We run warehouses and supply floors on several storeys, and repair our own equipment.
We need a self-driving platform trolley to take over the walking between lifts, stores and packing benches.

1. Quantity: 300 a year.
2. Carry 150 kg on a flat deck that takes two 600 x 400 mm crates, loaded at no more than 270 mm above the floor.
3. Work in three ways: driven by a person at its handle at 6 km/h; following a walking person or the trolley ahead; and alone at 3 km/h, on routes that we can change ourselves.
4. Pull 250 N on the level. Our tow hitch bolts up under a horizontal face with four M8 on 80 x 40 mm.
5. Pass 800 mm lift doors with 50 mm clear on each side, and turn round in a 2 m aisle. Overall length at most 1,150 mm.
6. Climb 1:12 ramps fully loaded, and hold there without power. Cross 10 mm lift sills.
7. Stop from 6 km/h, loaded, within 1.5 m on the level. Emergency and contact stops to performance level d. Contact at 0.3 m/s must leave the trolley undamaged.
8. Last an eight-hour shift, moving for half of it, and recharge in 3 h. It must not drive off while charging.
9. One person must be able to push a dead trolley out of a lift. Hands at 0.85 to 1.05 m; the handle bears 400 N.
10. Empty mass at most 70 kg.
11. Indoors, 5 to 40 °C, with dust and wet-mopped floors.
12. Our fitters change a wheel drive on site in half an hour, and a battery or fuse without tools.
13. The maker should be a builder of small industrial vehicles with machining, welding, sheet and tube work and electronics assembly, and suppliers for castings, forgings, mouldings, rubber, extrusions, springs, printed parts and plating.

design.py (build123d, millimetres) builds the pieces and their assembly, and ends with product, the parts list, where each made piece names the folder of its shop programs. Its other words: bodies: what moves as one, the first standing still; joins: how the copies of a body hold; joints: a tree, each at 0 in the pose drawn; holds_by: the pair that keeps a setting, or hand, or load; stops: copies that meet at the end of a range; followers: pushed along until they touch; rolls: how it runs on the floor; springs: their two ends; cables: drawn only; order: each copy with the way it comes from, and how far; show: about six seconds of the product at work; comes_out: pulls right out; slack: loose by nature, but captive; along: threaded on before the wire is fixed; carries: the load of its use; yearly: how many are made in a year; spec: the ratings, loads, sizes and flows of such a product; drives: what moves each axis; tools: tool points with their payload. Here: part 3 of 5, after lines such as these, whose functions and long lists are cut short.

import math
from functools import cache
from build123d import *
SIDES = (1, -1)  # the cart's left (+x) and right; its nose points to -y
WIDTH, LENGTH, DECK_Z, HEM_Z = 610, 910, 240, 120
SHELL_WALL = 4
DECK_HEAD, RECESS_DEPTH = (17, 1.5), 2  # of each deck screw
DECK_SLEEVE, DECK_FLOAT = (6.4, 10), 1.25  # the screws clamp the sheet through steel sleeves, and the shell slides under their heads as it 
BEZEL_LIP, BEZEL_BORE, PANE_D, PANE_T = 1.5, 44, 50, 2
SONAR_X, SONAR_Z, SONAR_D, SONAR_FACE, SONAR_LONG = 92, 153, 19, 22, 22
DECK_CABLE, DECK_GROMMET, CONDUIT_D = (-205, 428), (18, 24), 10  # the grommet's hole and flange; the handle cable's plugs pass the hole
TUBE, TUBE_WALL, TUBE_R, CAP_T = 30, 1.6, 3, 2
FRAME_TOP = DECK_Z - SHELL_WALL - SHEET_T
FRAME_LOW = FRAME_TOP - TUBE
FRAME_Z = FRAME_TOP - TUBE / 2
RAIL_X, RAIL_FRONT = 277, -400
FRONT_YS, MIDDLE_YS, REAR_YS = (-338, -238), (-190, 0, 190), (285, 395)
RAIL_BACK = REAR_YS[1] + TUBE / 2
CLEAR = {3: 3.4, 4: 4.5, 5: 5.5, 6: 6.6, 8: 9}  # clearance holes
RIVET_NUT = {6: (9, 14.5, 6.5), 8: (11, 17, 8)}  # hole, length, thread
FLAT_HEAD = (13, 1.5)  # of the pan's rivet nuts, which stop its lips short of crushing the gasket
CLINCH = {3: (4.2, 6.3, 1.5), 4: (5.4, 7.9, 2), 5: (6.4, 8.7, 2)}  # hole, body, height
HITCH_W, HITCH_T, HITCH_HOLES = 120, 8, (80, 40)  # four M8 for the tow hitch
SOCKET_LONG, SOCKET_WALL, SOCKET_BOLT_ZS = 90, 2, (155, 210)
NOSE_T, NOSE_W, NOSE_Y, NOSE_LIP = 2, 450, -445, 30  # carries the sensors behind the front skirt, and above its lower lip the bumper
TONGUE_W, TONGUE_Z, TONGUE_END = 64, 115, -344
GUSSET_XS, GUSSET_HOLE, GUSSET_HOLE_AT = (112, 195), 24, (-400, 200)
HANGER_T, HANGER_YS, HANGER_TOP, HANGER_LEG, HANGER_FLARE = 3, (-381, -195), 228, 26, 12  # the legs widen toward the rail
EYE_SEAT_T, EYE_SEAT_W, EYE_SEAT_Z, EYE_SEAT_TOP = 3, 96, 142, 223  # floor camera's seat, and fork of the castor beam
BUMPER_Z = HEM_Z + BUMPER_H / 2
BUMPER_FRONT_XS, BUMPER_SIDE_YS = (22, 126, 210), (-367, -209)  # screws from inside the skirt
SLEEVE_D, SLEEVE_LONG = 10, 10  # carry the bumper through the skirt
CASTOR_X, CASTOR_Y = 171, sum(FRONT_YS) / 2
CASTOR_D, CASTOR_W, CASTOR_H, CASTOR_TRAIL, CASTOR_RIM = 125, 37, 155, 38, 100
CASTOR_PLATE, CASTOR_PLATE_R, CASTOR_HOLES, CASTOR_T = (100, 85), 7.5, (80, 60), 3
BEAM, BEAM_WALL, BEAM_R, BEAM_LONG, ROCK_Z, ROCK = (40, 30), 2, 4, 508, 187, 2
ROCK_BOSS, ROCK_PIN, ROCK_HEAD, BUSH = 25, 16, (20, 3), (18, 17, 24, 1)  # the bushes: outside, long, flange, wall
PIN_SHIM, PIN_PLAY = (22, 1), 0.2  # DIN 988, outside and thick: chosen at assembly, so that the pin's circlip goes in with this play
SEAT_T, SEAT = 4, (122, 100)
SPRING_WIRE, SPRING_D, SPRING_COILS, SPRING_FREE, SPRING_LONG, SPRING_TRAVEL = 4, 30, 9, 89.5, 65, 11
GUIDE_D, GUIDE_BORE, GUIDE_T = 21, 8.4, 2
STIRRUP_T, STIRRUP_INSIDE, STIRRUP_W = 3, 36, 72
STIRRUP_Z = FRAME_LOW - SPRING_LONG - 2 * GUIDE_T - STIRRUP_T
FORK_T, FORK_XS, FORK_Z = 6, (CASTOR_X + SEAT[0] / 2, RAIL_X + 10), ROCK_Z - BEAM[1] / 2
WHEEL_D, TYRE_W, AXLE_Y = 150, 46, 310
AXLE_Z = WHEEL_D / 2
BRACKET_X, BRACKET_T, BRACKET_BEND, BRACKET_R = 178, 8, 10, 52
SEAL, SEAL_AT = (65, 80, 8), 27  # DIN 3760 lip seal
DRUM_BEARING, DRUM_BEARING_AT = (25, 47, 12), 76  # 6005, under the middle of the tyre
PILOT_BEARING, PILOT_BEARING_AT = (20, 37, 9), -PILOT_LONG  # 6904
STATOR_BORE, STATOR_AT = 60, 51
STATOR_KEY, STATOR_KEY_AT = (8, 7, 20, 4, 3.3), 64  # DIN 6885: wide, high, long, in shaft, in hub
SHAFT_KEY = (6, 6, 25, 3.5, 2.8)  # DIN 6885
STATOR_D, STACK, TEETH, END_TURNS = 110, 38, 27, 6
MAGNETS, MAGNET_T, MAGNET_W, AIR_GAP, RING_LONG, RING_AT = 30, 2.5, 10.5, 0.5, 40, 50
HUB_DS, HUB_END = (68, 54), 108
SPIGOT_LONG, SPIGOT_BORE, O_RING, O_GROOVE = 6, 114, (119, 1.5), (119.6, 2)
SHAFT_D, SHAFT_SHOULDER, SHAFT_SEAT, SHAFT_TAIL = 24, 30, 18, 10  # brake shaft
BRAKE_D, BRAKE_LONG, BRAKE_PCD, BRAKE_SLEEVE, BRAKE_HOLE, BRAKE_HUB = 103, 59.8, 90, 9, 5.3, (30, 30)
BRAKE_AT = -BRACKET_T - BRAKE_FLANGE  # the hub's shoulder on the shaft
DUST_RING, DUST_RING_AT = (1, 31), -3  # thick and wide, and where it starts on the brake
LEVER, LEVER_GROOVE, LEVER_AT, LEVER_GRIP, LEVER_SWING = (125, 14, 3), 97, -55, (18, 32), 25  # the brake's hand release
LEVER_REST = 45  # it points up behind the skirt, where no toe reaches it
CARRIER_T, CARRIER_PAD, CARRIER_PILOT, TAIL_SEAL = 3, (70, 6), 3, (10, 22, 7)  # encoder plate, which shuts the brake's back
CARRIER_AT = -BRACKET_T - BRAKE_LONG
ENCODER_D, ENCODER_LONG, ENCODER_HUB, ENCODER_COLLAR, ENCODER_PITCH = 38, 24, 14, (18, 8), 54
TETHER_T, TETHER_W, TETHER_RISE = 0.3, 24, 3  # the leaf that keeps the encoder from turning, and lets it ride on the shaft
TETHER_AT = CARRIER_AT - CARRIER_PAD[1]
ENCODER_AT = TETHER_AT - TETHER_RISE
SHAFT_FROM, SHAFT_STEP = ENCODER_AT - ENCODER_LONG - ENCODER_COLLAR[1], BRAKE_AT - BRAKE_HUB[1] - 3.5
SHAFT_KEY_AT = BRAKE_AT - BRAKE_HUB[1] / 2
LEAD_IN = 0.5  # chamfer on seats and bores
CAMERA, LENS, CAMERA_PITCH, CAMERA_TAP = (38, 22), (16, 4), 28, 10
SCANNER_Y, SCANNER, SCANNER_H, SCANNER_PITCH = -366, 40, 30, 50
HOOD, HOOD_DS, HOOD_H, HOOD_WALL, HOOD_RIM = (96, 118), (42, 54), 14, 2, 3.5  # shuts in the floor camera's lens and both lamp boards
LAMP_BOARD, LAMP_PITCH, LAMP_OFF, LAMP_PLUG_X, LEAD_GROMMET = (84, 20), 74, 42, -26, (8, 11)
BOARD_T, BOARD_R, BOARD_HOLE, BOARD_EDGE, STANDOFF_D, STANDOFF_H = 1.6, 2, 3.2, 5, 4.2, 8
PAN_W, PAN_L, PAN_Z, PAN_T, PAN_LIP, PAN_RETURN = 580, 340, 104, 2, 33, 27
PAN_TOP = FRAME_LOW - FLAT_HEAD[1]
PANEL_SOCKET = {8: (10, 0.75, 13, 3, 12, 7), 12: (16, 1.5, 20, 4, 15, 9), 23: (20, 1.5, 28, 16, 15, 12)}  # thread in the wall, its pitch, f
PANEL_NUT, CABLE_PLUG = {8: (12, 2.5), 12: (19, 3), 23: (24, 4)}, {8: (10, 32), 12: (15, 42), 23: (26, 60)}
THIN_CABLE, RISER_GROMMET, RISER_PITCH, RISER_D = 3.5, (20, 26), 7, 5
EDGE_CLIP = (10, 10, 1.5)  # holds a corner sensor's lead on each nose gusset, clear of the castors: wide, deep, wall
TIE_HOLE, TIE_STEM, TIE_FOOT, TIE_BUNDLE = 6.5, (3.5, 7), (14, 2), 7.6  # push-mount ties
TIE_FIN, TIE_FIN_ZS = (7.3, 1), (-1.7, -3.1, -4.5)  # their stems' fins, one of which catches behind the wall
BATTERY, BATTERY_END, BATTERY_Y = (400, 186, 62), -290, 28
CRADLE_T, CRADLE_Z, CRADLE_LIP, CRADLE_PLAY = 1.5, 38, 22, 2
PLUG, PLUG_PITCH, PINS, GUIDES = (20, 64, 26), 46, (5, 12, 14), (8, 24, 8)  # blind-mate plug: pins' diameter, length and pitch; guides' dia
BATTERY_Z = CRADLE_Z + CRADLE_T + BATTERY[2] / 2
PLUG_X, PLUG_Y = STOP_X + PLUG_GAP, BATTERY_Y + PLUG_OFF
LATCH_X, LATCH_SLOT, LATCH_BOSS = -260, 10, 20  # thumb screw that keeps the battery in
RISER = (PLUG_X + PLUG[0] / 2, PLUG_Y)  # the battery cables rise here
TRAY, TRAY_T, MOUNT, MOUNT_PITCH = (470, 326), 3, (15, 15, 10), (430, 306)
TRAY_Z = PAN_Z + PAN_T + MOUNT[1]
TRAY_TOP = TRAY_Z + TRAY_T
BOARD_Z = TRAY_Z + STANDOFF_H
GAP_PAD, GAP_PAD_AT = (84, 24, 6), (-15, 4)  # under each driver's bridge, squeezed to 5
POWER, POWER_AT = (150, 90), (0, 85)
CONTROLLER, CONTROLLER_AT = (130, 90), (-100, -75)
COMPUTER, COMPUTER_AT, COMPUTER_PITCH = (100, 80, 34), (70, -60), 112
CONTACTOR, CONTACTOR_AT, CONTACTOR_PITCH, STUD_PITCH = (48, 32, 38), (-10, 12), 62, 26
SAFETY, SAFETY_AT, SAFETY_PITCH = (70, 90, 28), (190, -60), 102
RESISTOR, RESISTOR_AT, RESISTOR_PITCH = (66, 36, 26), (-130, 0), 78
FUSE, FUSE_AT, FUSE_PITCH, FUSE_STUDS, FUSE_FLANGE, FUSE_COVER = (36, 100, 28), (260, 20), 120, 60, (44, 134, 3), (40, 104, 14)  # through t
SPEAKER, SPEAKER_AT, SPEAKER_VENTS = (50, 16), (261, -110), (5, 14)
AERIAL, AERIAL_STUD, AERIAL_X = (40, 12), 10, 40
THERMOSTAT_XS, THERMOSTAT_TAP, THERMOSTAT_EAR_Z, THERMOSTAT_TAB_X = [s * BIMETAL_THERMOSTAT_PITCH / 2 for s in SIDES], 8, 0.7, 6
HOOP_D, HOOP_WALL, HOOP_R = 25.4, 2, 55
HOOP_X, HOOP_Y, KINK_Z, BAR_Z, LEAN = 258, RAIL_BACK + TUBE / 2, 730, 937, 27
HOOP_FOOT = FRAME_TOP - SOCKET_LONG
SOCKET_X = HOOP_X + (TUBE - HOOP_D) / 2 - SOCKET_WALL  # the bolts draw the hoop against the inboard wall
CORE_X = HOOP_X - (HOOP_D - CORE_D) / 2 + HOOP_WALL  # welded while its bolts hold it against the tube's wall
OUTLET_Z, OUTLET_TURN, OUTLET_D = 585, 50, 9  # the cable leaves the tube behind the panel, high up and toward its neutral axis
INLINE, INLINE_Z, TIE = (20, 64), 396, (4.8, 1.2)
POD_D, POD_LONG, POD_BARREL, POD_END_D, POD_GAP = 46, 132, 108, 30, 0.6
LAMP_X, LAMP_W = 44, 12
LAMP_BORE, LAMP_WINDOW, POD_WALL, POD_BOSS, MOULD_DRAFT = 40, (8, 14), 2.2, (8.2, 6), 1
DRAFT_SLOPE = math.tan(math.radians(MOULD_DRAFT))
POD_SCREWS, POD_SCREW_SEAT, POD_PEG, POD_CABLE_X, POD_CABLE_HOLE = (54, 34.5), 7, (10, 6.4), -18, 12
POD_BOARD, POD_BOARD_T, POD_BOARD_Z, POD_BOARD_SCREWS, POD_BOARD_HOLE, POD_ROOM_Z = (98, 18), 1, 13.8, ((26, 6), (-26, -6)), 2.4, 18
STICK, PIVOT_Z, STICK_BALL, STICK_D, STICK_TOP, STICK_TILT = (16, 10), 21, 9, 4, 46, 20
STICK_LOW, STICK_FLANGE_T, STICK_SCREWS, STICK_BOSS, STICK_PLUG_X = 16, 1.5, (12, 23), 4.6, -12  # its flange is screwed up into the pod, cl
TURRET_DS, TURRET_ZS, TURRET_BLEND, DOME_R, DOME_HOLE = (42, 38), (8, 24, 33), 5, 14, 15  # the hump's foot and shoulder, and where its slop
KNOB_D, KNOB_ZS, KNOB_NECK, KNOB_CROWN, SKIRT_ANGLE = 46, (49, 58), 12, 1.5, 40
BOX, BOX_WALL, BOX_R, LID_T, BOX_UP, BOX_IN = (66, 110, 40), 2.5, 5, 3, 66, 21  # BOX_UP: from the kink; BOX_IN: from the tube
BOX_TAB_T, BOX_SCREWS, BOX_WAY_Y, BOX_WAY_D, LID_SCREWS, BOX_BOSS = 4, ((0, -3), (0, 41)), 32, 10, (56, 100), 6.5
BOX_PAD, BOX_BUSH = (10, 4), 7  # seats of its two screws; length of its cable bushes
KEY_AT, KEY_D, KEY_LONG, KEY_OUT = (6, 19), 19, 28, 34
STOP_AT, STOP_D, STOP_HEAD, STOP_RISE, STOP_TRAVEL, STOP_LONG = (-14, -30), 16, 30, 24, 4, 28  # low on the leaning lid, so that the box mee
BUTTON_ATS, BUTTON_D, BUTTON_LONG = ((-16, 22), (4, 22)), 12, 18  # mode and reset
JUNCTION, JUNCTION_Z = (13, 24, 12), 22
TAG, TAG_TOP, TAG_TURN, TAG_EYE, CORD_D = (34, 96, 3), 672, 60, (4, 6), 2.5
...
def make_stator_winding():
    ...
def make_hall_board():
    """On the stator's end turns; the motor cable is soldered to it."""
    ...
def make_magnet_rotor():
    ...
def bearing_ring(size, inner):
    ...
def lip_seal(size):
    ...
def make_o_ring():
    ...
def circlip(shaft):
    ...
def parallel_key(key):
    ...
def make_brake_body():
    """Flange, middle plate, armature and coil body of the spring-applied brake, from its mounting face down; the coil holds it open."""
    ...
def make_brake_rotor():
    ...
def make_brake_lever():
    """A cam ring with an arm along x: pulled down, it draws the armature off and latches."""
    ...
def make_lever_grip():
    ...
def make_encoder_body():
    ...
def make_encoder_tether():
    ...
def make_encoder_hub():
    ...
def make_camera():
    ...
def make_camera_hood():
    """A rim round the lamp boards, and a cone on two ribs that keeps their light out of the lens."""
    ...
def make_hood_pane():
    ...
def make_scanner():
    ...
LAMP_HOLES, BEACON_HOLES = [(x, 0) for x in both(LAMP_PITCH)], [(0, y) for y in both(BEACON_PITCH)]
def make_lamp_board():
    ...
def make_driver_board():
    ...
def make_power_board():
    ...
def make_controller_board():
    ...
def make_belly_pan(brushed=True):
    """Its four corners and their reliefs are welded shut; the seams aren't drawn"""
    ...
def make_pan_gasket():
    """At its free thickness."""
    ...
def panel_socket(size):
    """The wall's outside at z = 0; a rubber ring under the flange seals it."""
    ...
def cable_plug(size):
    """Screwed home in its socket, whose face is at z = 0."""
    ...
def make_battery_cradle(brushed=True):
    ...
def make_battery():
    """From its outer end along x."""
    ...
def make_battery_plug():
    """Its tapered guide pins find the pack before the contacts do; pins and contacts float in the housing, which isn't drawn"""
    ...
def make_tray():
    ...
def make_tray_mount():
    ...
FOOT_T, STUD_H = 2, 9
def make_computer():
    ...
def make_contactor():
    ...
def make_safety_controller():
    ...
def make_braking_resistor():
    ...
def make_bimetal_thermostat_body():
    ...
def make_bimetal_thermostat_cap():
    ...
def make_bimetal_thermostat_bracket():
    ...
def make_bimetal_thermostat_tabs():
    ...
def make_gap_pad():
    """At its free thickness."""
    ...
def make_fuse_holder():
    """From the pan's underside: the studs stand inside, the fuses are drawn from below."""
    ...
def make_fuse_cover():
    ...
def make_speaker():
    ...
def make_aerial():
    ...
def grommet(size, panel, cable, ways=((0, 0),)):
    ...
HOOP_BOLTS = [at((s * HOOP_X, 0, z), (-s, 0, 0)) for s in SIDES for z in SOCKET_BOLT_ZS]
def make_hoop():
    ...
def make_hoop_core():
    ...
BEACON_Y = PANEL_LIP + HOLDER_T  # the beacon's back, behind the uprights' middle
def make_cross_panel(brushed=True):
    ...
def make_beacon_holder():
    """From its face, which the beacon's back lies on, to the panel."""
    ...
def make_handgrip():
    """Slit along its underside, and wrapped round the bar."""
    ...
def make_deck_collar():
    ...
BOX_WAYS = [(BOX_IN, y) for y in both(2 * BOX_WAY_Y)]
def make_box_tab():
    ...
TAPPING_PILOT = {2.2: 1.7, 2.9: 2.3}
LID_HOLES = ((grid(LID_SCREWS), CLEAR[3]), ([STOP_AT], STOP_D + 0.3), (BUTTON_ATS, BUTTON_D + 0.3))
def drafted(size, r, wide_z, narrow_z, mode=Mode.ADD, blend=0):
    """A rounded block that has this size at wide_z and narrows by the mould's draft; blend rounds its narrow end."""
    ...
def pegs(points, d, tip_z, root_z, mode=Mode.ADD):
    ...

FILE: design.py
def make_switch_box():
    with BuildPart() as box:
        drafted(BOX, BOX_R, BOX_HIGH, 0)
        drafted((BOX[0] - 2 * BOX_WALL, BOX[1] - 2 * BOX_WALL), BOX_R - BOX_WALL, BOX_HIGH, BOX_WALL, Mode.SUBTRACT, BOX_WALL / 2)
        pegs(grid(LID_SCREWS), BOX_BOSS, BOX_HIGH, BOX_WALL)
        pegs(grid(LID_SCREWS), BOX_BOSS - 2.5, BOX_HIGH - 13, 0, Mode.SUBTRACT)  # cored from behind
        pegs(grid(LID_SCREWS), TAPPING_PILOT[2.9] - 0.25, BOX_HIGH - 11, BOX_HIGH, Mode.SUBTRACT)
        pegs(BOX_SCREWS, *BOX_PAD, BOX_WALL)
        pegs(BOX_WAYS, BOX_WAY_D - 0.6, -BOX_BUSH, 0)  # bushes that lead the cables into the tube
        pegs(BOX_WAYS, BOX_WAY_D - 3.2, -BOX_BUSH, BOX_WALL, Mode.SUBTRACT)
        with Locations(*BOX_SCREWS):
            Hole(CLEAR[4] / 2)
        with Locations(KEY_HOLE):
            bore(KEY_D + 0.4, -2 * BOX_WALL, 1)
    return box.part


def make_box_lid():
    with BuildPart() as lid:
        drafted(BOX, BOX_R, 0, LID_T)
        fillet(lid.edges().group_by(Axis.Z)[-1], 2)
        with BuildSketch():  # lip that locates it
            Rectangle(BOX[0] - 2 * BOX_WALL - 0.5, BOX[1] - 2 * BOX_WALL - 0.5)
            Rectangle(BOX[0] - 2 * BOX_WALL - 3.5, BOX[1] - 2 * BOX_WALL - 3.5, mode=Mode.SUBTRACT)
            with Locations(*grid(LID_SCREWS)):
                Rectangle(BOX_BOSS + 1, BOX_BOSS + 1, mode=Mode.SUBTRACT)
        extrude(amount=-2)
        for points, d in LID_HOLES:
            with Locations(*points):
                Hole(d / 2)
    return lid.part


def panel_switch(d, long, bezel, high):
    """Bezel, threaded barrel and contact block of a switch, the panel's face at z = 0."""
    rod(bezel, 0, high)
    chamfer(edges().group_by(Axis.Z)[-1], 0.8)
    rod(d, -10, 0)
    rod(d - 1.5, -long, -10)


def make_key_switch():
    with BuildPart() as switch:
        panel_switch(KEY_D, KEY_LONG, KEY_D + 4, 4)
        bore(13.2, -8, 4)
    return switch.part


KEY_EYE = KEY_OUT - 5


def make_key():
    with BuildPart() as key:
        rod(13, -8, 4.5)
        block(both(8), both(2), (4.5, KEY_OUT - 19))
        with BuildSketch(Plane.XZ):
            with Locations((0, KEY_OUT - 10)):
                RectangleRounded(22, 20, 7)
            with Locations((0, KEY_EYE)):
                Circle(2.5, mode=Mode.SUBTRACT)
        extrude(amount=1, both=True)
    return key.part


def make_stop_body():
    with BuildPart() as body:
        panel_switch(STOP_D, STOP_LONG, STOP_D + 4, 5)
        bore(12.2, -STOP_TRAVEL - 4, 5)
    return body.part


def make_stop_head():
    with BuildPart() as head:
        rod(STOP_HEAD, 5 + STOP_TRAVEL, STOP_RISE)
        fillet(head.edges().group_by(Axis.Z)[-1], 7)
        rod(12, -3, 5 + STOP_TRAVEL)
    return head.part


def make_push_button():
    with BuildPart() as button:
        panel_switch(BUTTON_D, BUTTON_LONG, BUTTON_D + 2, 1.5)
        rod(9, 0, 2)
    return button.part


def make_junction():
    with BuildPart() as junction:
        Box(*JUNCTION)
        with Locations((0, 0, JUNCTION[2] / 2)):
            with GridLocations(0, 3.5, 1, 6):
                Box(8, 2.5, 2, mode=Mode.SUBTRACT)  # spring clamps
    return junction.part


def make_key_tag():
    with BuildPart() as tag:
        with BuildSketch() as outline:
            Polygon((-TAG[0] / 4, 0), (-TAG[0] / 2, -TAG[0] / 2), (-TAG[0] / 2, -TAG[1]), (TAG[0] / 2, -TAG[1]), (TAG[0] / 2, -TAG[0] / 2), (TAG[0] / 4, 0), align=None)
            fillet(outline.vertices(), 5)
            with Locations((0, -TAG_EYE[1])):
                Circle(TAG_EYE[0] / 2, mode=Mode.SUBTRACT)
        extrude(amount=TAG[2])
    return tag.part

def make_tube_grommet():
    """About the upright's axis, which runs along y."""
    with BuildPart() as part:
        rod(OUTLET_D + 4, 0, HOOP_D)
        Cylinder(HOOP_D / 2, 2 * HOOP_D, rotation=(90, 0, 0), mode=Mode.SUBTRACT)
        rod(OUTLET_D, 0, HOOP_D)
        Cylinder(HOOP_D / 2 - HOOP_WALL - 0.5, 2 * HOOP_D, rotation=(90, 0, 0), mode=Mode.SUBTRACT)
        Cylinder(HOOP_D / 2 + 1.5, 2 * HOOP_D, rotation=(90, 0, 0), mode=Mode.INTERSECT)
        Hole(OUTLET_D / 2 - 1)
    return part.part


def make_inline_plug():
    d, long = INLINE
    half = [(0, 0), (d / 2, 0), (d - 4, 6), (d, 8), (d, long / 2 - 6), (d - 2, long / 2 - 5), (d - 2, long / 2 - 4), (d, long / 2 - 3)]
    with BuildPart() as plug:
        revolve(half_section(half + [(w, long - z) for w, z in half[::-1]]), Axis.Z)
    return plug.part


INLINE_OFF = (HOOP_D + INLINE[0]) / 2


def make_cable_tie():
    lean = math.asin((HOOP_D - INLINE[0]) / 2 / INLINE_OFF)
    with BuildPart() as tie:
        with BuildSketch():
            for more, mode in ((TIE[1], Mode.ADD), (0, Mode.SUBTRACT)):
                rounds = ((0, HOOP_D / 2 + more), (INLINE_OFF, INLINE[0] / 2 + more))
                flank = [(x + r * math.sin(lean), r * math.cos(lean)) for x, r in rounds]
                Polygon(*[(x, -y) for x, y in flank], *flank[::-1], align=None, mode=mode)
                for x, r in rounds:
                    with Locations((x, 0)):
                        Circle(r, mode=mode)
        extrude(amount=TIE[0] / 2, both=True)
        block((INLINE_OFF + INLINE[0] / 2 + 0.6, INLINE_OFF + INLINE[0] / 2 + 5), both(7), both(TIE[0] + 2))  # its head
    return tie.part


CLIP_EYE, TIE_EYE = EDGE_CLIP[2] + TIE[1] + THIN_CABLE / 2, TIE_FOOT[1] + TIE[1] + TIE_BUNDLE / 2  # from the sheet to the middle of what they hold


def tie_loop(d, z):
    """A tie drawn tight round leads that run along x, at the height z in the part that is being built."""
    block(both(TIE[0]), both(d + 2 * TIE[1]), (z - d / 2 - TIE[1], z))
    with Locations(at((0, 0, z), LEFT)):
        rod(d + 2 * TIE[1], *both(TIE[0]))
        Hole(d / 2)


def make_edge_clip():
    """About the sheet's edge; the steel claws in its jaws aren't drawn"""
    wide, deep, wall = EDGE_CLIP
    with BuildPart() as clip:
        block(both(NOSE_T + 2 * wall), both(wide), (-deep, wall))
        block(both(NOSE_T), both(wide), (-deep, 0), Mode.SUBTRACT)
        chamfer(clip.edges().filter_by(Axis.Y).group_by(Axis.Z)[0].sort_by(Axis.X)[1:3], 1)
        tie_loop(THIN_CABLE, CLIP_EYE)
    return clip.part


def make_push_mount_tie():
    """Its fins are drawn as moulded; a thick wall folds the first one back."""
    core, long = TIE_STEM
    fins = [corner for z in TIE_FIN_ZS for corner in ((core, z), (TIE_FIN[0], z), (TIE_FIN[0], z - 0.2), (core, z - TIE_FIN[1]))]
    with BuildPart() as tie:
        revolve(half_section([(0, 0), (TIE_HOLE - 0.3, 0), (TIE_HOLE - 0.3, -1), (core, -1), *fins, (core - 1, -long), (0, -long)]), Axis.Z)
        rod(TIE_FOOT[0], 0, TIE_FOOT[1])
        tie_loop(TIE_BUNDLE, TIE_EYE)
    return tie.part


POD_BOARD_TOP, STICK_SEAT = POD_BOARD_Z + POD_BOARD_T, STICK_LOW + STICK_FLANGE_T
LAMP_IN, LAMP_OUT, POD_FLARE = LAMP_X - LAMP_W / 2, LAMP_X + LAMP_W / 2, 0.3


def barrel(corners, blend=None):
    """Sketch for a revolve about x, from the (x, diameter) corners of its left half."""
    half = [(x, d / 2) for x, d in corners + [(corners[-1][0], 0)]]
    with BuildSketch() as sketch:
        Polygon(*half[::-1], *[(-x, r) for x, r in half], align=None)
        if blend:
            fillet(sketch.vertices().filter_by(lambda v: abs(abs(v.X) - blend[0]) < 0.01), blend[1])
    return sketch.sketch


def pod_outside():
    return barrel([(LAMP_IN - POD_FLARE, POD_D), (LAMP_IN, LAMP_BORE), (LAMP_OUT, LAMP_BORE), (LAMP_OUT + POD_FLARE, POD_D), (POD_BARREL / 2, POD_D),
                   (POD_LONG / 2 - POD_FLARE, POD_END_D), (POD_LONG / 2, HOOP_D)], (POD_BARREL / 2, 8))


def turret(inset):
    """Sketch for a revolve about z: the hump that houses the joystick, so far inside its skin."""
    (foot, shoulder), (low, high, tip) = (d / 2 for d in TURRET_DS), TURRET_ZS
    with BuildSketch(Plane.XZ) as section:
        Polygon((-foot, low - inset), (foot, low - inset), (shoulder, high), (0, tip), (-shoulder, high), align=None)
        fillet(section.vertices().group_by(Axis.Y)[1], TURRET_BLEND)
        if inset:
            offset(amount=-inset)
        Rectangle(POD_D, 2 * tip, align=(Align.MIN, Align.MIN), mode=Mode.INTERSECT)
    return section.sketch


def pod_hollow(top):
    """The room inside a half of the pod, between its saddles and round its bosses."""
    wide, narrow, rib = POD_D - 2 * POD_WALL, LAMP_BORE - 2 * POD_WALL, POD_SCREWS[0] / 2
    with BuildPart() as hollow:
        revolve(barrel([(rib - 1, wide), (rib - 0.6, HOOP_D), (rib + 0.6, HOOP_D), (rib + 1, wide), (LAMP_IN - POD_WALL - POD_FLARE, wide), (LAMP_IN - POD_WALL, narrow), (LAMP_OUT + POD_WALL, narrow),
                        (LAMP_OUT + POD_WALL + POD_FLARE, wide - 1), (POD_BARREL / 2, wide - 1), (POD_LONG / 2 - POD_WALL - POD_FLARE, HOOP_D + 2.4), (POD_LONG / 2 - POD_WALL, HOOP_D), (POD_LONG, HOOP_D)]), Axis.X)
        if top:
            drafted((2 * rib + 6, POD_BOARD[1] + 1.5), 1, 0, POD_ROOM_Z)
            revolve(turret(POD_WALL), Axis.Z)
            with Locations((0, 0, PIVOT_Z)):
                Sphere(DOME_R - POD_WALL, 0, 90, align=ON_FLOOR)
            pegs(POD_BOARD_SCREWS, 4.2, POD_BOARD_TOP, POD_D, Mode.SUBTRACT)
            pegs(grid(STICK_SCREWS), STICK_BOSS, STICK_SEAT, POD_D, Mode.SUBTRACT)
        else:
            with BuildSketch():  # a hollow peg, braced by a third saddle, stands in the bar and keeps the pod from turning
                Polygon((-0.6, HOOP_D / 2), (0.6, HOOP_D / 2), (1, POD_D / 2), (-1, POD_D / 2), align=None)
            revolve(axis=Axis.X, mode=Mode.SUBTRACT)
            pegs([(0, 0)], POD_PEG[0], HOOP_D / 2 - 3, POD_D, Mode.SUBTRACT)
            pegs([(0, 0)], POD_PEG[1] - 0.4, wide / 2 - 0.4, HOOP_D / 2 - 4)
        pegs(grid(POD_SCREWS), POD_BOSS[top], 0, POD_D, Mode.SUBTRACT)
    return hollow.part


def make_pod_top():
    with BuildPart() as top:
        revolve(pod_outside(), Axis.X)
        revolve(turret(0), Axis.Z)
        with Locations((0, 0, PIVOT_Z)):
            Sphere(DOME_R, 0, 90, align=ON_FLOOR)
        add(pod_hollow(True), mode=Mode.SUBTRACT)
        split(bisect_by=Plane.XY.offset(POD_GAP / 2))
        bore(DOME_HOLE, 0, KNOB_ZS[0])
        with GridLocations(2 * LAMP_X, 0, 2, 1):  # the lamps shine through here
            block(*map(both, LAMP_WINDOW), (0, POD_D), Mode.SUBTRACT)
        for points, seat in ((POD_BOARD_SCREWS, POD_BOARD_TOP), (grid(STICK_SCREWS), STICK_SEAT)):
            pegs(points, TAPPING_PILOT[2.2] - 0.15, seat + 6, seat, Mode.SUBTRACT)
        pegs(grid(POD_SCREWS), TAPPING_PILOT[2.9] - 0.25, 8, 0, Mode.SUBTRACT)
    return top.part


def make_pod_bottom():
    """Built open side down, like the top."""
    with BuildPart() as bottom:
        revolve(pod_outside(), Axis.X)
        add(pod_hollow(False), mode=Mode.SUBTRACT)
        split(bisect_by=Plane.XY.offset(POD_GAP / 2))
        pegs(grid(POD_SCREWS), 5.8, POD_SCREW_SEAT, POD_D, Mode.SUBTRACT)
        pegs(grid(POD_SCREWS), CLEAR[3] - 0.2, 0, POD_SCREW_SEAT, Mode.SUBTRACT)
    return bottom.part


def make_lamp_lens():
    with BuildPart() as lens:
        with BuildSketch():
            Polygon(*[(s * (LAMP_W / 2 - less), d / 2) for s, less, d in ((-1, 0.1, LAMP_BORE + 0.1), (1, 0.1, LAMP_BORE + 0.1), (1, 0.1 + POD_FLARE, POD_D), (-1, 0.1 + POD_FLARE, POD_D))], align=None)
        revolve(axis=Axis.X)
        split(bisect_by=Plane.XY.offset(POD_GAP / 2))
    return lens.part


def make_joystick_base():
    """About its pivot."""
    low = STICK_LOW - PIVOT_Z
    with BuildPart() as base:
        block(both(STICK[0]), both(STICK[0]), (low, low + STICK[1]))
        fillet(base.edges().filter_by(Axis.Z), 3)
        with BuildSketch(Plane.XY.offset(low)):  # steel flange
            RectangleRounded(STICK_SCREWS[0] + 5, STICK_SCREWS[1] + 5, 2.5)
            with Locations(*grid(STICK_SCREWS)):
                Circle(POD_BOARD_HOLE / 2, mode=Mode.SUBTRACT)
        extrude(amount=STICK_FLANGE_T)
        Sphere(STICK_BALL / 2 + 0.05, mode=Mode.SUBTRACT)
        bore(8, 0, STICK[1])
    return base.part


def make_joystick_lever():
    with BuildPart() as lever:
        Sphere(STICK_BALL / 2)
        rod(STICK_D, 0, STICK_TOP - PIVOT_Z)
        chamfer(lever.edges().group_by(Axis.Z)[-1], LEAD_IN)
    return lever.part


def make_joystick_knob():
    """About the joystick's pivot: a crowned round head on a neck, and a skirt that covers the pod's opening."""
    low, top = (z - PIVOT_Z for z in KNOB_ZS)
    inner, outer = DOME_R + 0.6, DOME_R + 2.2
    with BuildPart() as knob:
        with BuildSketch(Plane.XZ) as section:
            with BuildLine():
                under = CenterArc((0, 0), inner, 90 - SKIRT_ANGLE, SKIRT_ANGLE)
                hem = (under @ 0) * (outer / inner)
                crown = TangentArc((0, top), (KNOB_D / 2, top - KNOB_CROWN), tangent=(1, 0))
                Polyline(under @ 0, hem, (KNOB_NECK / 2, outer + 2), (KNOB_NECK / 2, low - 5), (KNOB_D / 2, low + 1), crown @ 1)
                Line(crown @ 0, under @ 1)
            make_face()
            fillet(section.vertices().group_by(Axis.X)[-1], 3)
        revolve(axis=Axis.Z)
        bore(STICK_D + 0.1, 0, STICK_TOP - PIVOT_Z)
    return knob.part


def make_beacon_back():
    top = BEACON[1] / 2
    with BuildPart() as back:
        with BuildSketch():
            RectangleRounded(BEACON[0], BEACON[1], BOX_R)
        extrude(amount=BEACON_WALL)
        t, (gap, root_t), (tip_w, tip_long, flare) = BEACON_WALL, CLIP_ROOT, CLIP_TIP
        root = top + CLIP_RISE
        pinch = root - HOLDER[1]
        barb = pinch - 0.5 - CLIP_BARB * math.tan(math.radians(30))
        tip = barb - tip_long
        with BuildSketch(Plane.YZ):  # the clip slants in to a barb, which catches under the belt and gives way to a firm pull
            Polygon((top - 1, 0), (root, 0), (root, -gap), (pinch, -HOLDER_T), (barb + 0.5, CLIP_BARB - HOLDER_T), (barb - 0.5, CLIP_BARB - HOLDER_T), (tip, -HOLDER_T - flare),
                    (tip + 0.6, -HOLDER_T - flare - 1.2), (pinch, -HOLDER_T - t), (root + root_t - 1, -gap - root_t), (root + root_t, 1 - gap - root_t), (root + root_t, t), (top - 1, t), align=None)
        extrude(amount=CLIP_W / 2, both=True)
        with BuildSketch(Plane.XY.offset(-1)):  # its tip tapers
            for s in SIDES:
                Polygon(*[(s * CLIP_W / 2, barb), (s * tip_w / 2, tip), (s * CLIP_W / 2, tip)][::s], align=None)
        extrude(amount=-BEACON[2], mode=Mode.SUBTRACT)
        with Locations(*BEACON_HOLES):
            rod(BOSS_D + 1, BEACON_WALL, BEACON_BOARD_Z)
            bore(CLEAR[3], 0, BEACON_BOARD_Z)
            bore(6, -BEACON[2], 2.6)
    return back.part


def make_beacon_case():
    face, board_top = BEACON[2] - BEACON_WALL, BEACON_BOARD_Z + BOARD_T
    with BuildPart() as case:
        with BuildSketch(Plane.XY.offset(BEACON_WALL)):
            RectangleRounded(BEACON[0], BEACON[1], BOX_R)
        extrude(amount=face)
        fillet(case.edges().group_by(Axis.Z)[-1], 3)
        with BuildSketch():
            RectangleRounded(BEACON[0] - 2 * BEACON_WALL, BEACON[1] - 2 * BEACON_WALL, BOX_R - BEACON_WALL)
        extrude(amount=face, mode=Mode.SUBTRACT)
        with Locations(*BEACON_HOLES):
            rod(BOSS_D - 1, board_top, face)
            bore(TAPPING_PILOT[2.9], board_top, face - 2)
        with Locations((0, BEACON_WINDOW_Y)):
            rod(BEACON_LEDGE[0], BEACON[2] - PANE_T - BEACON_LEDGE[1], face)
            bore(BEACON_WINDOW, board_top, BEACON[2])
            bore(BEACON_PANE_D + 0.4, BEACON[2] - PANE_T, BEACON[2])
        with Locations((0, BEACON_SWITCH_Y)):  # the switch's lever stands out through this notch
            block((BEACON_BOARD[0] / 2, BEACON[0]), both(SLIDE_SWITCH_L - 2), (0, board_top + SLIDE_SWITCH_W), Mode.SUBTRACT)
    return case.part


def make_beacon_pane():
    with BuildPart() as pane:
        rod(BEACON_PANE_D, 0, PANE_T)
    return pane.part


def make_slide_switch_body():
    run = SLIDE_SWITCH_TRAVEL * (SLIDE_SWITCH_WAYS - 1)
    with BuildPart() as body:
        with Locations(Location((0, 0, SLIDE_SWITCH_MID), (SLIDE_SWITCH_TURN, 0, 0))):
            Box(SLIDE_SWITCH_L - 0.4, SLIDE_SWITCH_W - 0.4, SLIDE_SWITCH_H)  # base
            with Locations((0, 0, 0.4)):
                Box(SLIDE_SWITCH_L, SLIDE_SWITCH_W, SLIDE_SWITCH_H - 0.8)  # steel frame folded round it
            with Locations((0, 0, SLIDE_SWITCH_H / 2)):
                Box(SLIDE_SWITCH_LEVER_X + run + 0.2, SLIDE_SWITCH_LEVER_Y + 0.2, 2, mode=Mode.SUBTRACT)
        with Locations(*[(x, y, -1.2) for x, y in SLIDE_SWITCH_PINS]):
            Box(SLIDE_SWITCH_PIN, 0.4, 4)
        for x in SLIDE_SWITCH_PEGS:
            with Locations((x, 0, -1)):
                Box(0.3, 1.1, 4)
    return body.part


def make_slide_switch_lever():
    with BuildPart() as lever:  # drawn at the -x end of its travel
        with Locations(Location((-SLIDE_SWITCH_TRAVEL * (SLIDE_SWITCH_WAYS - 1) / 2, 0, SLIDE_SWITCH_MID), (SLIDE_SWITCH_TURN, 0, 0))):
            with Locations((0, 0, SLIDE_SWITCH_H / 2 - 0.95)):
                Box(SLIDE_SWITCH_LEVER_X, SLIDE_SWITCH_LEVER_Y, SLIDE_SWITCH_LEVER + 0.95, align=(Align.CENTER, Align.CENTER, Align.MIN))
    return lever.part


# ---------------------------------------------------------------- standard parts

HEADS = {"ISO4762": {5: (8.5, 5), 8: (13, 8)}, "ISO7380": {4: (7.6, 2.2), 5: (9.5, 2.75), 6: (10.5, 3.3)}, "ISO7045": {3: (5.6, 2.4)},
         "TAPPING": {2.2: (4.2, 1.6), 2.9: (5.5, 2.4)}, "ISO10642": {6: (13.44, 3.72)}, "flat": {6: DECK_HEAD}, "thumb": {6: (24, 8)}}


@cache
def screw(kind, d, long):
    head, high = HEADS[kind][d]
    shank = [(0, -long), (0.8 * d, -long), (d, 0.1 * d - long)]
    if kind == "ISO10642":
        top, shape = 0, [(d, -high), (head, 0)]
    elif kind in ("ISO4762", "flat", "thumb"):
        top, shape = high, [(d, 0), (head, 0), (head, high - 0.4), (head - 0.8, high)]
    else:
        top, shape = high, [(d, 0), (head, 0), (head, 0.25 * high), (0.85 * head, 0.65 * high), (0.55 * head, high)]
    with BuildPart() as part:
        revolve(half_section(shank + shape + [(0, top)]), Axis.Z)
        if kind != "thumb":
            with BuildSketch(Plane.XY.offset(top)):
                RegularPolygon(d * (0.38 if kind == "ISO4762" else 0.3), 6, major_radius=False)
            extrude(amount=-0.45 * d, mode=Mode.SUBTRACT)
    return part.part


@cache
def nut(d, flats, high):
    with BuildPart() as part:
        with BuildSketch():
            RegularPolygon(flats / 2, 6, major_radius=False)
            Circle(d / 2, mode=Mode.SUBTRACT)
        extrude(amount=high)
    return part.part


@cache
def sleeve(inside, outside, low, high):
    with BuildPart() as part:
        rod(outside, low, high)
        if inside:
            Hole(inside / 2)
    return part.part


@cache
def rivet_nut(d):
    hole, long, thread = RIVET_NUT[d]
    with BuildPart() as part:
        revolve(half_section([(d, -long), (hole - 0.8, -long), (hole, 0.4 - long), (hole, -LEAD_IN), (hole + 2 * LEAD_IN, 0), (d + 1.2, 0), (d + 1.2, thread - long), (d, thread - long)]), Axis.Z)
    return part.part


def make_pan_nut():
    (hole, long, thread), (head, high) = RIVET_NUT[6], FLAT_HEAD
    with BuildPart() as part:
        revolve(half_section([(6, -long), (hole - 0.8, -long), (hole, 0.4 - long), (hole, 0), (head, 0), (head, high), (7.2, high), (7.2, thread - long), (6, thread - long)]), Axis.Z)
    return part.part


@cache
def clinch_nut(d):
    hole, body, high = CLINCH[d]
    with BuildPart() as part:
        revolve(half_section([(d, -0.9), (hole, -0.9), (hole, 0), (body, 0), (body, high), (d, high)]), Axis.Z)
    return part.part


# ---------------------------------------------------------------- assembly

RAILS = [at((s * RAIL_X, 0, FRAME_Z), UP, BACK) for s in SIDES]
TUBES = ([(f"Rail-{k + 1}", place, RAIL_NUTS) for k, place in enumerate(RAILS)] + [(f"Front member-{k + 1}", Pos(0, y, FRAME_Z), FRONT_NUTS) for k, y in enumerate(FRONT_YS)]
         + [("Rear member-1", Pos(0, REAR_YS[0], FRAME_Z), REAR_NUTS[:2]), ("Rear member-2", Pos(0, REAR_YS[1], FRAME_Z), REAR_NUTS)])  # members of one name are drilled alike; some holes stay empty
NUT_SEATS = {d: [(name, place * at((along, 0, face * TUBE / 2), (0, 0, face)), face) for name, place, nuts in TUBES for along, face, thread in nuts if thread == d] for d in RIVET_NUT}
ROCK_PLACE = at((0, CASTOR_Y, ROCK_Z), BACK)
PIN_PLACE = ROCK_PLACE * Pos(0, 0, SEAT_SPAN / 2 + EYE_SEAT_T)
CASTORS = [Pos(s * CASTOR_X, CASTOR_Y, CASTOR_H) for s in SIDES]
CASTOR_BOLTS = [c * Pos(*p) for c in CASTORS for p in grid(CASTOR_HOLES)]
FLIP = Rot(0, 180, 0)
STIRRUPS = [Pos(s * RAIL_X, CASTOR_Y, STIRRUP_Z) for s in SIDES]
SPRINGS = [p * Pos(0, 0, STIRRUP_T + GUIDE_T) for p in STIRRUPS]
LAMP_Z = EYE_SEAT_Z + EYE_SEAT_T - STANDOFF_H
HOOD_PLACE = CAMERAS[2] * Pos(0, 0, EYE_SEAT_T)
SCANNER_PLACE = Pos(0, SCANNER_Y, TONGUE_Z) * FLIP
LID = BOX_PLACE * Pos(0, 0, BOX[2])
KEY_PLACE, STOP_PLACE = BOX_PLACE * KEY_IN_BOX, LID * Pos(*STOP_AT)
KEY_RING = (KEY_PLACE * Pos(0, 0, KEY_EYE)).position
TAG_PLACE = at((KEY_RING.X, KEY_RING.Y, TAG_TOP), Vector(BACK).rotate(Axis.Z, TAG_TURN)) * Pos(0, 0, -TAG[2] / 2)
INLINE_AT = Vector(-HOOP_X, HOOP_Y, INLINE_Z) + OUTLET_WAY * INLINE_OFF
PIVOT = POD_PLACE * Pos(0, 0, PIVOT_Z)
BEACON_PLACE = at((BEACON_X, HOOP_Y + BEACON_Y, HOLDER_TOP - CLIP_RISE - BEACON[1] / 2), BACK, RIGHT)
SLIDER_PLACE = BEACON_PLACE * Pos(SLIDER_X, BEACON_SWITCH_Y, BEACON_BOARD_Z + BOARD_T) * Rot(0, 0, 90)
LEVERS = [at((s * (BRACKET_X - BRACKET_T + LEVER_AT + LEVER[2] / 2), AXLE_Y, AXLE_Z), (s, 0, 0), Vector(BACK).rotate(Axis.X, LEVER_REST)) for s in SIDES]
FUSE_PLACE, THERMOSTAT_PLACE = Pos(*FUSE_AT, PAN_Z), Pos(*RESISTOR_AT, TRAY_TOP + RESISTOR[2])
BOX_INSIDE = BOX[0] / 2 - BOX_WALL - (BOX_HIGH - JUNCTION_Z) * DRAFT_SLOPE
TAB_FACE = PLUG_X + PLUG[0] + CRADLE_T
GUSSET_FOOT = Vector(0, NOSE_Y + NOSE_LIP, TONGUE_Z + NOSE_T)
GUSSET_SLOPE = (Vector(0, NOSE_BACK, FRAME_LOW) - GUSSET_FOOT).normalized()
GUSSET_OUT = GUSSET_SLOPE.cross(Vector(LEFT))
EDGE_CLIPS = [at(GUSSET_FOOT + (s * x, 0, 0) + GUSSET_SLOPE * ((SONAR_Z - CLIP_EYE * GUSSET_OUT.Z - GUSSET_FOOT.Z) / GUSSET_SLOPE.Z), GUSSET_OUT) for s in SIDES for x in GUSSET_XS]  # level with the sensors
PUSH_MOUNTS = [Pos(0, CASTOR_Y, EYE_SEAT_Z) * p for p in SEAT_TIES] + [Pos(0, y, FRAME_Z) * REAR_TIE for y in REAR_YS]


def on_hubs(z, *points, turn=Location()):
    """Places on both drive axles, at z along them."""
    return [hub * Pos(*p, z) * turn for hub in HUBS for p in points or [(0, 0)]]


def key_seats(key, shaft, z):
    return [hub * at((0, shaft / 2 - key[3], z), BACK, UP) for hub in HUBS]


def socket_face(size, place):
    return place * Pos(0, 0, PANEL_SOCKET[size][3])


def copies(piece, places):
    return [place * piece for place in places]


if __name__ == "__main__":
    assembly = Compound(children=[
        *copies(make_rail(), RAILS),  # Rail
        *copies(make_rail_cap(), [at((s * RAIL_X, y, FRAME_Z), way) for y, way in ((RAIL_FRONT, AHEAD), (RAIL_BACK - CAP_T, BACK)) for s in SIDES]),  # Rail cap
        *copies(make_front_member(), [Pos(0, y, FRAME_Z) for y in FRONT_YS]),  # Front member
        *copies(make_middle_member(), [Pos(0, y, FRAME_Z) for y in MIDDLE_YS]),  # Middle member
        *copies(make_rear_member(), [Pos(0, y, FRAME_Z) for y in REAR_YS]),  # Rear member
        *copies(make_handle_socket(), [at((s * SOCKET_X, HOOP_Y, HOOP_FOOT), UP, (-s, 0, 0)) for s in SIDES]),  # Handle socket
        Pos(0, CASTOR_Y, EYE_SEAT_Z) * make_camera_seat(),  # Camera seat-1
        make_nose_plate(),  # Nose plate-1
        *copies(make_nose_gusset(), [at((s * x - NOSE_T / 2, 0, 0), LEFT) for s in SIDES for x in GUSSET_XS]),  # Nose gusset
        *copies(make_bumper_hanger(), [at((s * (RAIL_X + TUBE / 2), sum(HANGER_YS) / 2, HEM_Z), (s, 0, 0)) for s in SIDES]),  # Bumper hanger
        *copies(make_hanger_gusset(), [at((s * (RAIL_X + TUBE / 2), y - s * HANGER_T / 2, 0), (0, s, 0), (-s, 0, 0)) for y in BUMPER_SIDE_YS for s in SIDES]),  # Hanger gusset
        Pos(0, sum(REAR_YS) / 2, FRAME_LOW - HITCH_T) * make_hitch_plate(),  # Hitch plate-1
        *copies(rivet_nut(6), [place for _, place, _ in NUT_SEATS[6]]),  # Rivet nut M6
        *copies(rivet_nut(8), [place for _, place, _ in NUT_SEATS[8]]),  # Rivet nut M8
        *copies(make_pan_nut(), [at((*p, FRAME_LOW), DOWN) for p in PAN_SCREWS]),  # Pan nut
        Pos(0, 0, FRAME_TOP) * make_deck_sheet(),  # Deck sheet-1
        make_deck_shell(),  # Deck shell-1
        *copies(sleeve(*DECK_SLEEVE, -SHELL_WALL, -RECESS_DEPTH), [Pos(*p, DECK_Z) for p in DECK_SCREWS]),  # Deck sleeve
        *copies(screw("flat", 6, 20), [Pos(*p, DECK_Z - RECESS_DEPTH) for p in DECK_SCREWS]),  # Deck screw
        *copies(make_window_bezel(), WINDOWS),  # Window bezel
        *copies(make_window_pane(), [p * Pos(0, 0, BEZEL_LIP - PANE_T) for p in WINDOWS]),  # Window pane
        *copies(make_sonar(), SONARS),  # Ultrasonic sensor
        Pos(*DECK_CABLE, DECK_Z) * grommet(DECK_GROMMET, SHELL_WALL, CONDUIT_D),  # Deck grommet-1
        *copies(make_bumper_rail(), BUMPER_RAILS),  # Bumper rail
        Pos(0, 0, BUMPER_Z) * make_bumper_edge(),  # Bumper edge-1
        *copies(sleeve(5.3, SLEEVE_D, -SLEEVE_LONG, 0), BUMPER_SCREWS),  # Bumper sleeve
        *copies(screw("ISO4762", 5, 18), [p * Pos(0, 0, -SLEEVE_LONG - t) * FLIP for p, t in zip(BUMPER_SCREWS, [NOSE_T] * 6 + [HANGER_T] * 4)]),  # Bumper screw

        Pos(0, CASTOR_Y, ROCK_Z) * make_castor_beam(),  # Castor beam-1
        *copies(make_beam_plug(), [at((s * BEAM_LONG / 2, CASTOR_Y, ROCK_Z), (s, 0, 0)) for s in SIDES]),  # Beam plug
        ROCK_PLACE * make_beam_boss(),  # Beam boss-1
        *copies(make_beam_bush(), [ROCK_PLACE * turn * Pos(0, 0, BOSS_LONG / 2) for turn in (Location(), FLIP)]),  # Beam bush
        PIN_PLACE * make_beam_pin(),  # Beam pin-1
        PIN_PLACE * Pos(0, 0, PIN_PLAY - PIN_GRIP) * sleeve(ROCK_PIN, PIN_SHIM[0], 0, PIN_SHIM[1]),  # Pin shim-1
        PIN_PLACE * Pos(0, 0, -PIN_GRIP) * FLIP * circlip(ROCK_PIN),  # Pin circlip-1
        *copies(make_castor_seat(), CASTORS),  # Castor seat

        *copies(make_beam_fork(), [at((s * RAIL_X, CASTOR_Y, FORK_Z - FORK_T), UP, (s, 0, 0)) for s in SIDES]),  # Beam fork
        *copies(make_stirrup(), STIRRUPS),  # Stirrup
        *copies(make_spring_guide(), [p * end for end in (Pos(0, 0, -GUIDE_T), Pos(0, 0, SPRING_LONG + GUIDE_T) * FLIP) for p in SPRINGS]),  # Spring guide
        *copies(make_beam_spring(), SPRINGS),  # Beam spring
        *copies(screw("ISO4762", 8, 90), [p * FLIP for p in STIRRUPS]),  # Spring bolt
        *copies(make_castor_plate(), CASTORS),  # Castor plate
        *copies(make_castor_fork(), CASTORS),  # Castor fork
        *copies(make_castor_centre(), [c * CASTOR_HUB_AT for c in CASTORS]),  # Castor wheel
        *copies(make_castor_tread(), [c * CASTOR_HUB_AT for c in CASTORS]),  # Castor tread
        *copies(screw("ISO4762", 8, 20), [p * Pos(0, 0, -CASTOR_T) * FLIP for p in CASTOR_BOLTS]),  # Castor bolt
        *copies(nut(8, 13, 9.2), [p * Pos(0, 0, SEAT_T) for p in CASTOR_BOLTS]),  # Lock nut M8

        Pos(BRACKET_X, AXLE_Y, AXLE_Z) * make_left_bracket(),  # Left bracket-1
        Pos(-BRACKET_X, AXLE_Y, AXLE_Z) * make_right_bracket(),  # Right bracket-1
        *copies(screw("ISO4762", 8, 25), [Pos(s * x, y, FRAME_LOW - BRACKET_T) * FLIP for s in SIDES for x, y in BRACKET_BOLTS]),  # Bracket bolt
        *copies(make_axle(), HUBS),  # Axle
        *copies(screw("ISO10642", 6, 20), on_hubs(0.08 - BRACKET_T, *AXLE_SCREWS, turn=FLIP)),  # Axle screw
        *copies(make_wheel_cover(), HUBS),  # Wheel cover
        *copies(lip_seal(SEAL), on_hubs(SEAL_AT)),  # Lip seal
        *copies(make_o_ring(), on_hubs(O_AT + O_GROOVE[1] / 2)),  # Cover O-ring
        *copies(parallel_key(STATOR_KEY), key_seats(STATOR_KEY, STATOR_BORE, STATOR_KEY_AT)),  # Stator key
        *copies(make_stator_core(), on_hubs(STATOR_AT)),  # Stator core
        *copies(make_stator_winding(), on_hubs(STATOR_AT)),  # Stator winding
        *copies(make_hall_board(), on_hubs(STATOR_AT - END_TURNS)),  # Hall sensor ring
        *copies(circlip(STATOR_BORE), on_hubs(STATOR_END)),  # Stator circlip
        *copies(make_brake_shaft(), HUBS),  # Brake shaft
        *copies(bearing_ring(DRUM_BEARING, True), on_hubs(DRUM_BEARING_AT)),  # Drum bearing inner ring
        *copies(bearing_ring(DRUM_BEARING, False), on_hubs(DRUM_BEARING_AT)),  # Drum bearing outer ring
        *copies(bearing_ring(PILOT_BEARING, True), on_hubs(PILOT_BEARING_AT)),  # Pilot bearing inner ring
        *copies(bearing_ring(PILOT_BEARING, False), on_hubs(PILOT_BEARING_AT)),  # Pilot bearing outer ring
        *copies(circlip(PILOT_BEARING[0]), on_hubs(PILOT_BEARING_AT, turn=FLIP)),  # Bearing circlip
        *copies(make_wheel_drum(), HUBS),  # Wheel drum
        *copies(make_magnet_rotor(), on_hubs(RING_AT)),  # Magnet rotor
        *copies(make_tyre(), HUBS),  # Tyre
        *copies(screw("ISO7380", 4, 12), on_hubs(COVER_AT, *COVER_HOLES, turn=FLIP)),  # Cover screw
        *copies(screw("ISO7380", 5, 12), on_hubs(HUB_END, *HUB_HOLES)),  # Hub screw
        *copies(parallel_key(SHAFT_KEY), key_seats(SHAFT_KEY, SHAFT_SEAT, SHAFT_KEY_AT)),  # Shaft key
        *copies(make_brake_body(), on_hubs(-BRACKET_T)),  # Brake body
        *copies(make_brake_rotor(), on_hubs(BRAKE_AT)),  # Brake rotor
        *copies(sleeve(BRAKE_D, BRAKE_D + 2 * DUST_RING[0], -DUST_RING[1], 0), on_hubs(DUST_RING_AT - BRACKET_T)),  # Brake dust ring
        *copies(make_brake_lever(), LEVERS),  # Brake lever
        *copies(make_lever_grip(), [p * at((LEVER[0], 0, 0), LEFT) for p in LEVERS]),  # Brake lever grip
        *copies(circlip(SHAFT_SEAT), on_hubs(SHAFT_CLIPS[SHAFT_SEAT], turn=FLIP)),  # Brake circlip
        *copies(make_encoder_plate(), on_hubs(CARRIER_AT)),  # Encoder plate
        *copies(lip_seal(TAIL_SEAL), on_hubs(TETHER_AT)),  # Brake seal
        *copies(screw("ISO4762", 5, 70), on_hubs(CARRIER_AT - CARRIER_T, *BRAKE_SCREWS, turn=FLIP)),  # Brake screw
        *copies(make_encoder_tether(), on_hubs(ENCODER_AT)),  # Encoder tether
        *copies(make_encoder_body(), on_hubs(ENCODER_AT)),  # Encoder body
        *copies(make_encoder_hub(), on_hubs(ENCODER_AT)),  # Encoder hub
        *copies(screw("ISO7045", 3, 5), on_hubs(TETHER_AT - TETHER_T, *TETHER_SCREWS, turn=FLIP)),  # Encoder screw
        *copies(sleeve(0, 3, -4, 0), on_hubs(SHAFT_FROM + ENCODER_COLLAR[1] / 2, (0, 0.01 - SHAFT_TAIL / 2 - 4), turn=at((0, 0, 0), AHEAD))),  # Encoder set screw

        *copies(make_camera(), CAMERAS[:2]),  # Beacon camera
        CAMERAS[2] * make_camera(),  # Floor camera-1
        HOOD_PLACE * make_camera_hood(),  # Camera hood-1
        HOOD_PLACE * Pos(0, 0, HOOD_H - PANE_T) * make_hood_pane(),  # Hood pane-1
        SCANNER_PLACE * make_scanner(),  # Laser scanner-1
        *copies(clinch_nut(3), [Pos(x, SCANNER_Y, TONGUE_Z + NOSE_T) for x in both(SCANNER_PITCH)]),  # Clinch nut M3
        *copies(screw("ISO7045", 3, 10), [c * Pos(x, 0, z) for c, z in zip(CAMERAS, (NOSE_T, NOSE_T, EYE_SEAT_T + HOOD_WALL)) for x in both(CAMERA_PITCH)] + [SCANNER_PLACE * Pos(x, 0, 3) for x in both(SCANNER_PITCH)]),  # Sensor screw
        *copies(grommet(LEAD_GROMMET, EYE_SEAT_T, THIN_CABLE), [Pos(LAMP_PLUG_X, CASTOR_Y + s * LAMP_OFF, EYE_SEAT_Z + EYE_SEAT_T) for s in SIDES]),  # Lead grommet
        *copies(make_lamp_board(), [at((0, CASTOR_Y + s * LAMP_OFF, LAMP_Z), DOWN) for s in SIDES]),  # Lamp board
        *copies(sleeve(3, STANDOFF_D, 0, STANDOFF_H), [Pos(x, CASTOR_Y + y, EYE_SEAT_Z + EYE_SEAT_T) * FLIP for x, y in LAMP_SCREWS] + [Pos(*p, TRAY_Z) for p in STANDOFFS]),  # Standoff
        *copies(screw("ISO7045", 3, 6), [Pos(x, CASTOR_Y + y, LAMP_Z - BOARD_T) * FLIP for x, y in LAMP_SCREWS] + [Pos(*p, BOARD_Z + BOARD_T) for p in STANDOFFS]),  # Board screw

        make_belly_pan(),  # Belly pan-1
        *copies(clinch_nut(5), [Pos(*p, PAN_Z + PAN_T) for p in CRADLE_SCREWS]),  # Clinch nut M5
        Pos(0, 0, PAN_TOP) * make_pan_gasket(),  # Pan gasket-1
        *copies(screw("ISO7380", 6, 20), [Pos(*p, PAN_TOP - PAN_T) * FLIP for p in PAN_SCREWS]),  # Pan screw
        at((*RISER, PAN_Z), DOWN) * grommet(RISER_GROMMET, PAN_T, RISER_D, [(0, y) for y in both(RISER_PITCH)]),  # Small grommet-1
        *copies(panel_socket(8), WALL_SOCKETS[8]),  # Socket M8
        *copies(panel_socket(12), WALL_SOCKETS[12][:-1]),  # Socket M12
        HANDLE_SOCKET * panel_socket(12),  # Handle cable socket-1
        *copies(panel_socket(23), MOTOR_SOCKETS),  # Motor socket
        *copies(nut(PANEL_SOCKET[8][0], *PANEL_NUT[8]), [p * Pos(0, 0, -PAN_T) * FLIP for p in WALL_SOCKETS[8]]),  # Socket nut M10
        *copies(nut(PANEL_SOCKET[12][0], *PANEL_NUT[12]), [p * Pos(0, 0, -PAN_T) * FLIP for p in WALL_SOCKETS[12]]),  # Socket nut M16
        *copies(nut(PANEL_SOCKET[23][0], *PANEL_NUT[23]), [p * Pos(0, 0, -PAN_T) * FLIP for p in WALL_SOCKETS[23]]),  # Socket nut M20
        *copies(cable_plug(8), [socket_face(8, p) for p in WALL_SOCKETS[8]]),  # Plug M8
        *copies(cable_plug(12), [socket_face(12, p) for p in WALL_SOCKETS[12][:-1]]),  # Plug M12
        socket_face(12, HANDLE_SOCKET) * cable_plug(12),  # Handle cable plug-1
        *copies(cable_plug(23), [socket_face(23, p) for p in MOTOR_SOCKETS]),  # Motor plug
        *copies(make_edge_clip(), EDGE_CLIPS),  # Edge clip
        *copies(make_push_mount_tie(), PUSH_MOUNTS),  # Push-mount tie
        AERIAL_PLACE * make_aerial(),  # Aerial-1
        AERIAL_PLACE * Pos(0, 0, -PAN_T) * FLIP * nut(AERIAL_STUD, 14, 3),  # Aerial nut-1
        Pos(*SPEAKER_AT, PAN_Z + PAN_T) * make_speaker(),  # Speaker-1
        Pos(0, BATTERY_Y, 0) * make_battery_cradle(),  # Battery cradle-1
        *copies(screw("ISO7380", 5, 8), [Pos(*p, PAN_Z - CRADLE_T) * FLIP for p in CRADLE_SCREWS]),  # Cradle screw
        Pos(BATTERY_END, BATTERY_Y, BATTERY_Z) * make_battery(),  # Battery-1
        Pos(PLUG_X, PLUG_Y, BATTERY_Z) * make_battery_plug(),  # Battery plug-1
        at((LATCH_X, BATTERY_Y - CRADLE_W / 2 - CRADLE_T, BATTERY_Z), AHEAD) * screw("thumb", 6, 12),  # Battery screw-1
        *copies(make_tray_mount(), [Pos(*p, PAN_Z + PAN_T) for p in grid(MOUNT_PITCH)]),  # Tray mount
        *copies(nut(4, 7, 5), [Pos(*p, PAN_Z) * FLIP for p in grid(MOUNT_PITCH)] + [Pos(*p, TRAY_TOP) for p in grid(MOUNT_PITCH)]),  # Lock nut M4
        Pos(0, 0, TRAY_Z) * make_tray(),  # Electronics tray-1
        *copies(clinch_nut(4), [Pos(*p, TRAY_Z) * FLIP for p in TRAY_SCREWS] + [Pos(*p, PAN_Z + PAN_T) for p in FUSE_SCREWS]),  # Clinch nut M4
        *copies(make_gap_pad(), [Pos(*middle, TRAY_TOP) * Pos(*GAP_PAD_AT) for _, middle in BOARDS[:2]]),  # Gap pad
        *copies(make_driver_board(), [Pos(*middle, BOARD_Z) for _, middle in BOARDS[:2]]),  # Driver board
        Pos(*POWER_AT, BOARD_Z) * make_power_board(),  # Power board-1
        Pos(*CONTROLLER_AT, BOARD_Z) * make_controller_board(),  # Controller board-1
        Pos(*COMPUTER_AT, TRAY_TOP) * make_computer(),  # Vision computer-1
        Pos(*CONTACTOR_AT, TRAY_TOP) * make_contactor(),  # Contactor-1
        Pos(*SAFETY_AT, TRAY_TOP) * make_safety_controller(),  # Safety controller-1
        Pos(*RESISTOR_AT, TRAY_TOP) * make_braking_resistor(),  # Braking resistor-1
        THERMOSTAT_PLACE * make_bimetal_thermostat_body(),  # Thermostat body-1
        THERMOSTAT_PLACE * make_bimetal_thermostat_cap(),  # Thermostat cap-1
        THERMOSTAT_PLACE * make_bimetal_thermostat_bracket(),  # Thermostat bracket-1
        THERMOSTAT_PLACE * make_bimetal_thermostat_tabs(),  # Thermostat tabs-1
        *copies(screw("ISO7045", 3, 6), [THERMOSTAT_PLACE * Pos(x, 0, THERMOSTAT_EAR_Z) for x in THERMOSTAT_XS]),  # Thermostat screw
        FUSE_PLACE * make_fuse_holder(),  # Main fuse-1
        FUSE_PLACE * Pos(0, 0, -FUSE_FLANGE[2]) * make_fuse_cover(),  # Fuse cover-1
        *copies(screw("ISO7380", 4, 8), [Pos(*p, TRAY_TOP + FOOT_T) for p in TRAY_SCREWS] + [at((*p, PAN_Z - FUSE_FLANGE[2]), DOWN) for p in FUSE_SCREWS] + [at((TAB_FACE, PLUG_Y + y, BATTERY_Z), LEFT) for y in both(PLUG_PITCH)] + [BOX_PLACE * Pos(*p, BOX_PAD[1]) for p in BOX_SCREWS]),  # Unit screw

        HANDLE_PLACE * make_hoop(),  # Handle hoop-1
        HANDLE_PLACE * make_cross_panel(),  # Cross panel-1
        at((BEACON_X, HOOP_Y + BEACON_Y, HOLDER_TOP - HOLDER[1] / 2), AHEAD) * make_beacon_holder(),  # Beacon holder-1
        *copies(make_handgrip(), [POD_PLACE * at((0, 0, 0), (s, 0, 0)) for s in SIDES]),  # Handgrip
        *copies(make_deck_collar(), [Pos(*p, DECK_Z) for p in HOOP_HOLES]),  # Deck collar
        *copies(make_hoop_core(), [Pos(s * CORE_X, HOOP_Y, HOOP_FOOT) for s in SIDES]),  # Hoop core
        *copies(screw("ISO4762", 8, 20), [HANDLE_PLACE * p * Pos(0, 0, HOOP_D / 2 + SOCKET_WALL) for p in HOOP_BOLTS]),  # Handle bolt
        BOX_PLACE * Pos(0, 0, -BOX_TAB_T) * make_box_tab(),  # Box tab-1
        BOX_PLACE * make_switch_box(),  # Switch box-1
        LID * Pos(0, 0, -LID_T) * make_box_lid(),  # Box lid-1
        *copies(screw("TAPPING", 2.9, 13), [LID * Pos(*p) for p in grid(LID_SCREWS)] + [BEACON_PLACE * Pos(*p, 2.6) * FLIP for p in BEACON_HOLES]),  # Case screw
        BOX_PLACE * Pos(BOX_INSIDE, 0, JUNCTION_Z) * Rot(0, MOULD_DRAFT, 0) * Pos(-JUNCTION[0] / 2, 0, 0) * make_junction(),  # Junction block-1
        KEY_PLACE * make_key_switch(),  # Key switch-1
        KEY_PLACE * make_key(),  # Key-1
        KEY_PLACE * Pos(0, 0, -BOX_WALL) * FLIP * nut(KEY_D, 22, 3),  # Key switch nut-1
        TAG_PLACE * make_key_tag(),  # Key tag-1
        STOP_PLACE * make_stop_body(),  # Stop button body-1
        STOP_PLACE * make_stop_head(),  # Stop button head-1
        STOP_PLACE * Pos(0, 0, -LID_T) * FLIP * nut(STOP_D, 19, 4),  # Stop button nut-1
        *copies(make_push_button(), [LID * Pos(*p) for p in BUTTON_ATS]),  # Push button
        *copies(nut(BUTTON_D, 14, 3), [LID * Pos(*p, -LID_T) * FLIP for p in BUTTON_ATS]),  # Push button nut
        OUTLET * make_tube_grommet(),  # Tube grommet-1
        Pos(INLINE_AT) * make_inline_plug(),  # Inline plug-1
        *copies(make_cable_tie(), [at((-HOOP_X, HOOP_Y, INLINE_Z + INLINE[1] / 2 + z), UP, OUTLET_WAY) for z in both(INLINE[1] / 2)]),  # Cable tie
        POD_PLACE * make_pod_top(),  # Pod top-1
        POD_PLACE * FLIP * make_pod_bottom(),  # Pod bottom-1
        *copies(make_lamp_lens(), [POD_PLACE * Pos(s * LAMP_X, 0, 0) * turn for turn in (Location(), FLIP) for s in SIDES]),  # Lamp lens
